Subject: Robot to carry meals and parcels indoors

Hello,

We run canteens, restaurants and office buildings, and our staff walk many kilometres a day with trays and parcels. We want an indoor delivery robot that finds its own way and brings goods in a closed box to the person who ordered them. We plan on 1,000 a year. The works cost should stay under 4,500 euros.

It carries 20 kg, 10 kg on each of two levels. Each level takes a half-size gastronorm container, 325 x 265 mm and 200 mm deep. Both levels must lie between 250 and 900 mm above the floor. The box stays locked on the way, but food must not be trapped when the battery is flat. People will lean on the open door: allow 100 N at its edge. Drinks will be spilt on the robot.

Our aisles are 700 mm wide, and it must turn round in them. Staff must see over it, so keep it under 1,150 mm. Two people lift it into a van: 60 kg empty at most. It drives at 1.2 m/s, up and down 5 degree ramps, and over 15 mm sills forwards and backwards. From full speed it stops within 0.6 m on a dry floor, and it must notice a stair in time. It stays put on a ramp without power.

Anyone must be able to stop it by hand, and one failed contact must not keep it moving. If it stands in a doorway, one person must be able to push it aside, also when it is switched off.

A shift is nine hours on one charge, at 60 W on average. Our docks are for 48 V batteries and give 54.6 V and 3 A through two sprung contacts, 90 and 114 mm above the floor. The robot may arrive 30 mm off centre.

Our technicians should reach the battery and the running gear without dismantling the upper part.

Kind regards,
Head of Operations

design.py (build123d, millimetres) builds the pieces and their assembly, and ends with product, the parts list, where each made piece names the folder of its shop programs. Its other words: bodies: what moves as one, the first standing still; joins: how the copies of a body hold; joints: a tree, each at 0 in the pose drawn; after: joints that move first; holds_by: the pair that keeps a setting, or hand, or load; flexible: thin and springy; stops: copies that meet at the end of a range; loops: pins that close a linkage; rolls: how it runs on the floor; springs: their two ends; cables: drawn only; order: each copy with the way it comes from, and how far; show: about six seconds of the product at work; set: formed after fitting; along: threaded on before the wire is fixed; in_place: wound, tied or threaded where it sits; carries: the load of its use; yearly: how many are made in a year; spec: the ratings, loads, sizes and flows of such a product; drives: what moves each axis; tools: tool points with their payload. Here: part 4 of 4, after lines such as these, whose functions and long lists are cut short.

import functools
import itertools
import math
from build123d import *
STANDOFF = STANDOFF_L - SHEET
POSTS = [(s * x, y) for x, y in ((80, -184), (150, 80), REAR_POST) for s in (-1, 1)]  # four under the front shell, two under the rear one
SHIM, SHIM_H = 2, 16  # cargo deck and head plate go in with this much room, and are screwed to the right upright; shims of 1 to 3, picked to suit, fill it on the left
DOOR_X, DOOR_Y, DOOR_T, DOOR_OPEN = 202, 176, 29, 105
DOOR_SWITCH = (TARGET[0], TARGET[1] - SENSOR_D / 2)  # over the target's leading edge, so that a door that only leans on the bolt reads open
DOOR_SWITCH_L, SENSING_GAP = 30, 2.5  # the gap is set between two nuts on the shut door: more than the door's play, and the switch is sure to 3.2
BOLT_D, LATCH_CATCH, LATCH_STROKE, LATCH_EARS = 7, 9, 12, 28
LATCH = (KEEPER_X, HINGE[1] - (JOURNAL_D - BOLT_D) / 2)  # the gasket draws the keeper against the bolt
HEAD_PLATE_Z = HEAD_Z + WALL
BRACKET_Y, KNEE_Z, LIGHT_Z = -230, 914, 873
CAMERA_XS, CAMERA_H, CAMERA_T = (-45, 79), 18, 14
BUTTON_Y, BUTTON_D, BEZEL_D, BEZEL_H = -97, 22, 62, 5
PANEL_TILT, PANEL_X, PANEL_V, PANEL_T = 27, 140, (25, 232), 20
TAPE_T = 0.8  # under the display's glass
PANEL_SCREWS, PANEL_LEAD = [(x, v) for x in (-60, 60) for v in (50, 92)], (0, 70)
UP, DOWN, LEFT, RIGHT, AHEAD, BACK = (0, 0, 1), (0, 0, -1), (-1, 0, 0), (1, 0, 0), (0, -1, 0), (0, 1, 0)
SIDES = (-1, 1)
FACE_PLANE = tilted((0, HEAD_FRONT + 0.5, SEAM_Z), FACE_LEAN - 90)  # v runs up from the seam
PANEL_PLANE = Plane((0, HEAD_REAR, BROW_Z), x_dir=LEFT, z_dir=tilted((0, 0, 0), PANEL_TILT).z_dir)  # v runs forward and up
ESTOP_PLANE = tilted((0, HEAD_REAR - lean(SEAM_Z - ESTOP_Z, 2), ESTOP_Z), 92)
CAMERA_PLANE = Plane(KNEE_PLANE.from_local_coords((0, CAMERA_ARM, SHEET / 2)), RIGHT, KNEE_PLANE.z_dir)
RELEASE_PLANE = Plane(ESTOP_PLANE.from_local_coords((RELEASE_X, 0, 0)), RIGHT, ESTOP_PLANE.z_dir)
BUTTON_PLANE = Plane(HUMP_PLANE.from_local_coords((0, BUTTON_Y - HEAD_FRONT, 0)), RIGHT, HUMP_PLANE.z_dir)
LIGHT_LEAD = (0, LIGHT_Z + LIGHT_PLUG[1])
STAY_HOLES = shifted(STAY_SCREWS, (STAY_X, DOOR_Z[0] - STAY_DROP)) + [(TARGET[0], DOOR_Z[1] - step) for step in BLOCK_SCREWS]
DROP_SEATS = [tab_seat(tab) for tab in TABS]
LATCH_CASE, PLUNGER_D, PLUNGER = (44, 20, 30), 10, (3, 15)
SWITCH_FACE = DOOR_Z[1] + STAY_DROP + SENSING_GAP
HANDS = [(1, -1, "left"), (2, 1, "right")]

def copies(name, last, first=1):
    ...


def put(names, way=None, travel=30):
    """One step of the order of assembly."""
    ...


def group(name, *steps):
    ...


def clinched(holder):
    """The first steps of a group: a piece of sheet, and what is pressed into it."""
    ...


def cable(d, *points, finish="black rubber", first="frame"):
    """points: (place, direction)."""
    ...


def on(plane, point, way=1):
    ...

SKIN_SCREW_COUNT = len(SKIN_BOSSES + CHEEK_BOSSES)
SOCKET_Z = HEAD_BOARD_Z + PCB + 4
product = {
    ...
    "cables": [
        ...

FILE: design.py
        cable(4, ((0, 26, SOCKET_Z), BACK), ((0, 115, SOCKET_Z + 6), (0, 1, 0.2)), on(PANEL_PLANE, (*PANEL_LEAD, -8)), on(PANEL_PLANE, (*PANEL_LEAD, PANEL_T + TAPE_T - 6))),
        cable(4, *[(CAMERA_PLANE.from_local_coords((CAMERA_XS[0] - x, 0, CAMERA_T / 2)), LEFT) for x in (0, 25)], ((-88, -226, 932), (0, 1, -0.3)), ((-50, -150, 900), (0.5, 1, -0.4)), ((-20, -80, SOCKET_Z), BACK), ((-20, -46, SOCKET_Z), BACK)),
        cable(3, *[((0, y, LIGHT_LEAD[1]), BACK) for y in (BRACKET_Y - STANDOFF, BRACKET_Y + 16)], ((20, -46, SOCKET_Z), BACK), finish="grey rubber"),
        cable(3, on(BUTTON_PLANE, (0, 0, BEZEL_H - 28), -1), ((0, -96, 900), DOWN), ((0, -66, SOCKET_Z), BACK), ((0, -46, SOCKET_Z), BACK), finish="grey rubber"),
        cable(3, ((LATCH[0] + LATCH_CASE[0] / 2, LATCH[1], SOCKET_Z + 6), RIGHT), ((-100, 160, 884), AHEAD), ((-92, 40, 880), AHEAD), ((-50, 1, SOCKET_Z), RIGHT)),

        cable(3, ((*DOOR_SWITCH, SWITCH_FACE + DOOR_SWITCH_L), UP), ((DOOR_SWITCH[0], DOOR_SWITCH[1] - 12, 891), AHEAD), ((-86, 40, 880), AHEAD), ((-50, 1, SOCKET_Z), RIGHT)),
        *[cable(1.5, ((s * 98, -45 + off, HEAD_PLATE_Z + 13), (-s, 0, 0)), ((s * 50, -21 + off, SOCKET_Z), (-s, 0, 0)), finish=f"{colour} rubber") for s in SIDES for off, colour in ((-2, "red"), (2, "black"))],
    ],
    # Service: battery, motors, castors and bumpers come off below. Two screws under its front free the box; then the top cover lifts out forward and opens the hatches, and the head's top comes off.
    # With the cover and its bumper off, the front shell draws off forward and bares pivots and boards, the rear shell backward and bares resistors and converter.
    # The harness is laid before the shells go on. Top cover and head top go on when all that lies under them is plugged in.
    "order": [
        put("Chassis plate-1"),
        put(copies("Dowel", 4), UP), put(copies("Pivot bracket", 2), UP), put(copies("Pivot bracket screw", 4), DOWN),
        put(copies("Stop rod", 2), DOWN, 110), put(copies("Travel buffer", 2), UP, 110), put(copies("Travel buffer", 4, 3), UP, 110),
        *[step for k, s, hand in HANDS for step in (
            group(f"{hand} drive", put(f"Suspension arm-{k}"), put(f"Pivot bush-{2 * k - 1}", LEFT), put(f"Pivot bush-{2 * k}", RIGHT),
                  put([f"Hub motor {part}-{k}" for part in ("stator", "rotor", "cover", "brake", "armature")] + [f"Drive tyre-{k}", *copies("Hub motor bearing", 2 * k, 2 * k - 1)], DOWN, 120),
                  put(f"Axle cap-{k}", DOWN), put(copies("Axle cap screw", 4 * k, 4 * k - 3), DOWN), put(f"Castor carrier-{k}", UP), put(copies("Carrier screw", 4 * k, 4 * k - 3), UP),
                  put([f"Castor {part}-{k}" for part in ("plate", "fork", "wheel")], DOWN, 100), put(copies("Castor screw", 4 * k, 4 * k - 3), DOWN)),
            put(f"@{hand} drive", UP, 180), put(f"Pivot pin-{k}", (s, 0, 0), 60), put(f"Pivot clip-{k}", UP),
            group(f"{hand} stop", put(f"Stop plate-{k}"), put(f"Travel buffer-{k + 4}", DOWN)), put(f"@{hand} stop", UP, 50))],
        put(copies("Stop nut", 2), UP),
        *[step for k, wall in enumerate([*copies("Side wall", 2), "Cross wall-1"], 1) for step in (group(f"wall {k}", *clinched(wall)), put(f"@wall {k}", UP, 150))],
        put(["Converter-1", *copies("Braking resistor", 2)], BACK), put(copies("Unit screw", 6), BACK), put("Grommet-3", BACK),
        *[step for k, s, hand in HANDS for step in (
            group(f"{hand} mast", put(f"Mast-{k}"), put([*copies("Dowel", 2 * k + 4, 2 * k + 3), f"Mast grommet-{k}"], (-s, 0, 0)), put(f"Mast foot-{k}", (-s, 0, 0)), put(copies("Mast screw", 4 * k, 4 * k - 3), (-s, 0, 0), 45)),
            put(f"@{hand} mast", UP, 150))],
        put(copies("Wall screw", 14), DOWN),
        *[step for k in (3, 4) for step in (
            group(f"castor {k}", put(f"Castor bracket-{k - 2}"), put([f"Castor {part}-{k}" for part in ("plate", "fork", "wheel")], DOWN, 100), put(copies("Castor screw", 4 * k, 4 * k - 3), DOWN)),
            put(f"@castor {k}", UP, 150))],
        put(copies("Castor bracket screw", 8), DOWN),
        put("Dock bracket-1", UP), put(copies("Dock bracket screw", 2), DOWN),
        group("deck", *clinched("Electronics deck-1"), put(copies("Grommet", 2), UP), put(copies("Shell post", len(POSTS)), UP), put(copies("Post screw", len(POSTS)), DOWN)),
        put("@deck", UP, 60), put(copies("Deck screw", 14), UP),
        put(["Power board-1", "Control board-1", "Navigation computer-1"], UP, 90), put(copies("Board screw", 8) + copies("Computer screw", 4), UP),
        group("lidar", put("Lidar bracket-1"), put("Lidar-1", UP), put(copies("Lidar screw", 4), DOWN)), put("@lidar", UP, 90), put(copies("Lidar bracket screw", 4), UP),
        group("dock", put("Dock panel-1"), put([*copies("Charging contact", 2), "Main switch-1", "Charge socket-1"], BACK, 40),
              put([*copies("Contact screw", 4), *copies("Ring terminal", 2), "Main switch nut-1", "Charge socket nut-1"], AHEAD, 40), put(copies("Terminal screw", 2), AHEAD)),
        put("@dock", BACK, 50), put(copies("Dock panel screw", 4), BACK),
        put(copies("Side plate", 2), UP, 650), put(copies("Side plate screw", 5), RIGHT), put(copies("Side plate screw", 10, 6), LEFT),
        group("door", put("Door panel-1"), put([*copies("Door block", 3), "Target block-1"], BACK), put("Stay block-1", BACK), put(copies("Door screw", 6) + copies("Stay block screw", len(STAY_HOLES)), AHEAD),
              put("Door skin-1", BACK, 40), put("Door gasket-1", AHEAD)),
        group("stay", *clinched("Stay link-1")),
        group("stayed door", put("@door"), put("@stay", DOWN), put("Stay screw-1", DOWN)),
        group("cradle", *clinched("Cargo deck-1"), put(["Door pin-1", "Stay glide-1"], UP), put("Hinge bar-1", DOWN), put("Lower pin screw-1", DOWN, 40), put("@stayed door", UP, 30),
              put("Stay glide-2", DOWN), put("Stay spring-1", DOWN), put("Stay slider-1", DOWN)),
        {"put": ["@cradle"], "path": [[-SHIM / 2, 0, 0], [0, 400, 0]]}, put(copies("Cargo deck screw", 8, 5), RIGHT), put("Cradle shim-1", UP, 20), put(copies("Cargo deck screw", 4), LEFT),
        {"put": copies("Hinge bar screw", 2), "path": [[-40, 0, 0], [0, 0, -30], [0, 180, 0]]},
        group("plate", *clinched("Head plate-1"), put("Door switch-1", DOWN), put("Door switch nut-1", UP), put("Door switch nut-2", DOWN),
              *[step for k, seat in enumerate(DROP_SEATS, 1) for step in (put(f"Drop sensor-{k}", seat.z_dir), put(f"Drop sensor nut-{k}", -seat.z_dir))]),
        group("eye", *clinched("Camera bracket-1"), put("Depth camera-1", CAMERA_PLANE.z_dir), put(copies("Camera screw", 2), -CAMERA_PLANE.z_dir), put("Cable bush-1", BACK),
              put("Light board-1", AHEAD), put(copies("Board screw", 14, 13), AHEAD)),
        group("lid", put("Head top-1"), put("Button bezel-1", BUTTON_PLANE.z_dir), put("Call button-1", BUTTON_PLANE.z_dir, 40), put("Call button nut-1", -BUTTON_PLANE.z_dir),
              put("Camera window-1", FACE_PLANE.z_dir), put("Lens window-1", FACE_PLANE.z_dir),
              put("Panel housing-1", PANEL_PLANE.z_dir), put(copies("Panel screw", 4), -PANEL_PLANE.z_dir), put("Display tape-1", PANEL_PLANE.z_dir), put("Touch display-1", PANEL_PLANE.z_dir)),
        group("head", put("Head floor-1"), put("Emergency stop button-1", ESTOP_PLANE.z_dir, 40), put("Stop button nut-1", -ESTOP_PLANE.z_dir, 40), put(copies("Speaker", 2), UP),
              put("@plate", UP, 90), put(copies("Head floor washer", 4), DOWN), put(copies("Head floor screw", 4), DOWN), put("Door pin-2", DOWN), put("Upper pin screw-1", UP),
              put("Brake release button-1", RELEASE_PLANE.z_dir), put("Release button nut-1", -RELEASE_PLANE.z_dir, 22),
              put(["Latch drive-1", "Latch bolt-1"], UP, 50), put(copies("Latch screw", 2), UP), put("Display computer-1", UP), put(copies("Board screw", 12, 9), UP),
              put("@eye", UP, 60), put(copies("Camera bracket screw", 2), UP), put("Diffuser-1", AHEAD, 50), put(copies("Diffuser screw", 2), BACK)),
        put("@head", UP, 60), put(copies("Head plate screw", 6, 4), RIGHT), put("Head shim-1", DOWN, 20), put(copies("Head plate screw", 3), LEFT),
        put("@lid", UP, 100), put(copies("Head top screw", 4), DOWN, 70),
        put(["Left upright skin-1", "Left cheek-1"], LEFT, 40), put(copies("Skin screw", SKIN_SCREW_COUNT), RIGHT),
        put(["Right upright skin-1", "Right cheek-1"], RIGHT, 40), put(copies("Skin screw", 2 * SKIN_SCREW_COUNT, SKIN_SCREW_COUNT + 1), LEFT),
        put("Rear shell-1", BACK, 240), put("Front shell-1", AHEAD, 400),
        *[step for k, s, _ in HANDS for step in (group(f"bumper {k}", put(f"Bumper-{k}"), put(f"Bumper switch-{k}", (0, -s, 0), 190)), put(f"@bumper {k}", (0, s, 0), 190))],
        put(copies("Bumper screw", 12), DOWN),
        group("cover", put("Top cover-1"), put("Lidar seal-1", UP)), {"put": ["@cover"], "path": [[0, 0, 46.5], [0, -520, 0]]}, put(copies("Cover screw", len(POSTS)), UP),
        group("box", put("Cargo box-1"), {"put": ["Box foam-1"], "in_place": "poured"}, put(copies("Rivet nut", 4), DOWN), put(copies("Rivet nut", 6, 5), BACK),
              put([*copies("Box stud", 2), "Box cleat-1"], DOWN), put(copies("Box screw", 2), DOWN), put("Shelf-1", BACK, 400), put(copies("Shelf screw", 2), BACK)),
        {"put": ["@box"], "path": [[0, -40, 0], [0, 0, 5.2], [0, -440, 0]]}, put(copies("Cleat screw", 2), AHEAD),
        group("strap", *clinched("Battery strap-1"), put("Battery pad-1", DOWN, 90)),
        group("pack", put("Battery tray-1"), put("Battery-1", UP), put("@strap", UP, 90), put(copies("Strap screw", 4), DOWN), put("Battery plug-1", BACK)),
        put("@pack", DOWN, 100), put(copies("Tray screw", 4), DOWN),
    ],
    "show": [
        {"light": True, "seconds": 0.2},
        {"move": {"roll": 700}, "seconds": 1.4},
        {"move": {"latch": LATCH_STROKE}, "seconds": 1.0},
        {"move": {"door": DOOR_OPEN - 5}, "seconds": 0.9},
        {"move": {"door": 0}, "seconds": 0.8},
        {"move": {"latch": 0}, "seconds": 1.0},
        {"move": {"roll": 600, **{f"castor swivel {k}": 180 for k in range(1, 5)}}, "seconds": 0.6},
        {"move": {"roll": 0}, "seconds": 1.1},
    ],
    "spec": {"size": [560, 483, 1010], "grams": 54000, "volts": 48, "watts": 60, "run_hours": 9,
             "loads": [{"joint": "door", "newtons": 100}]},
}
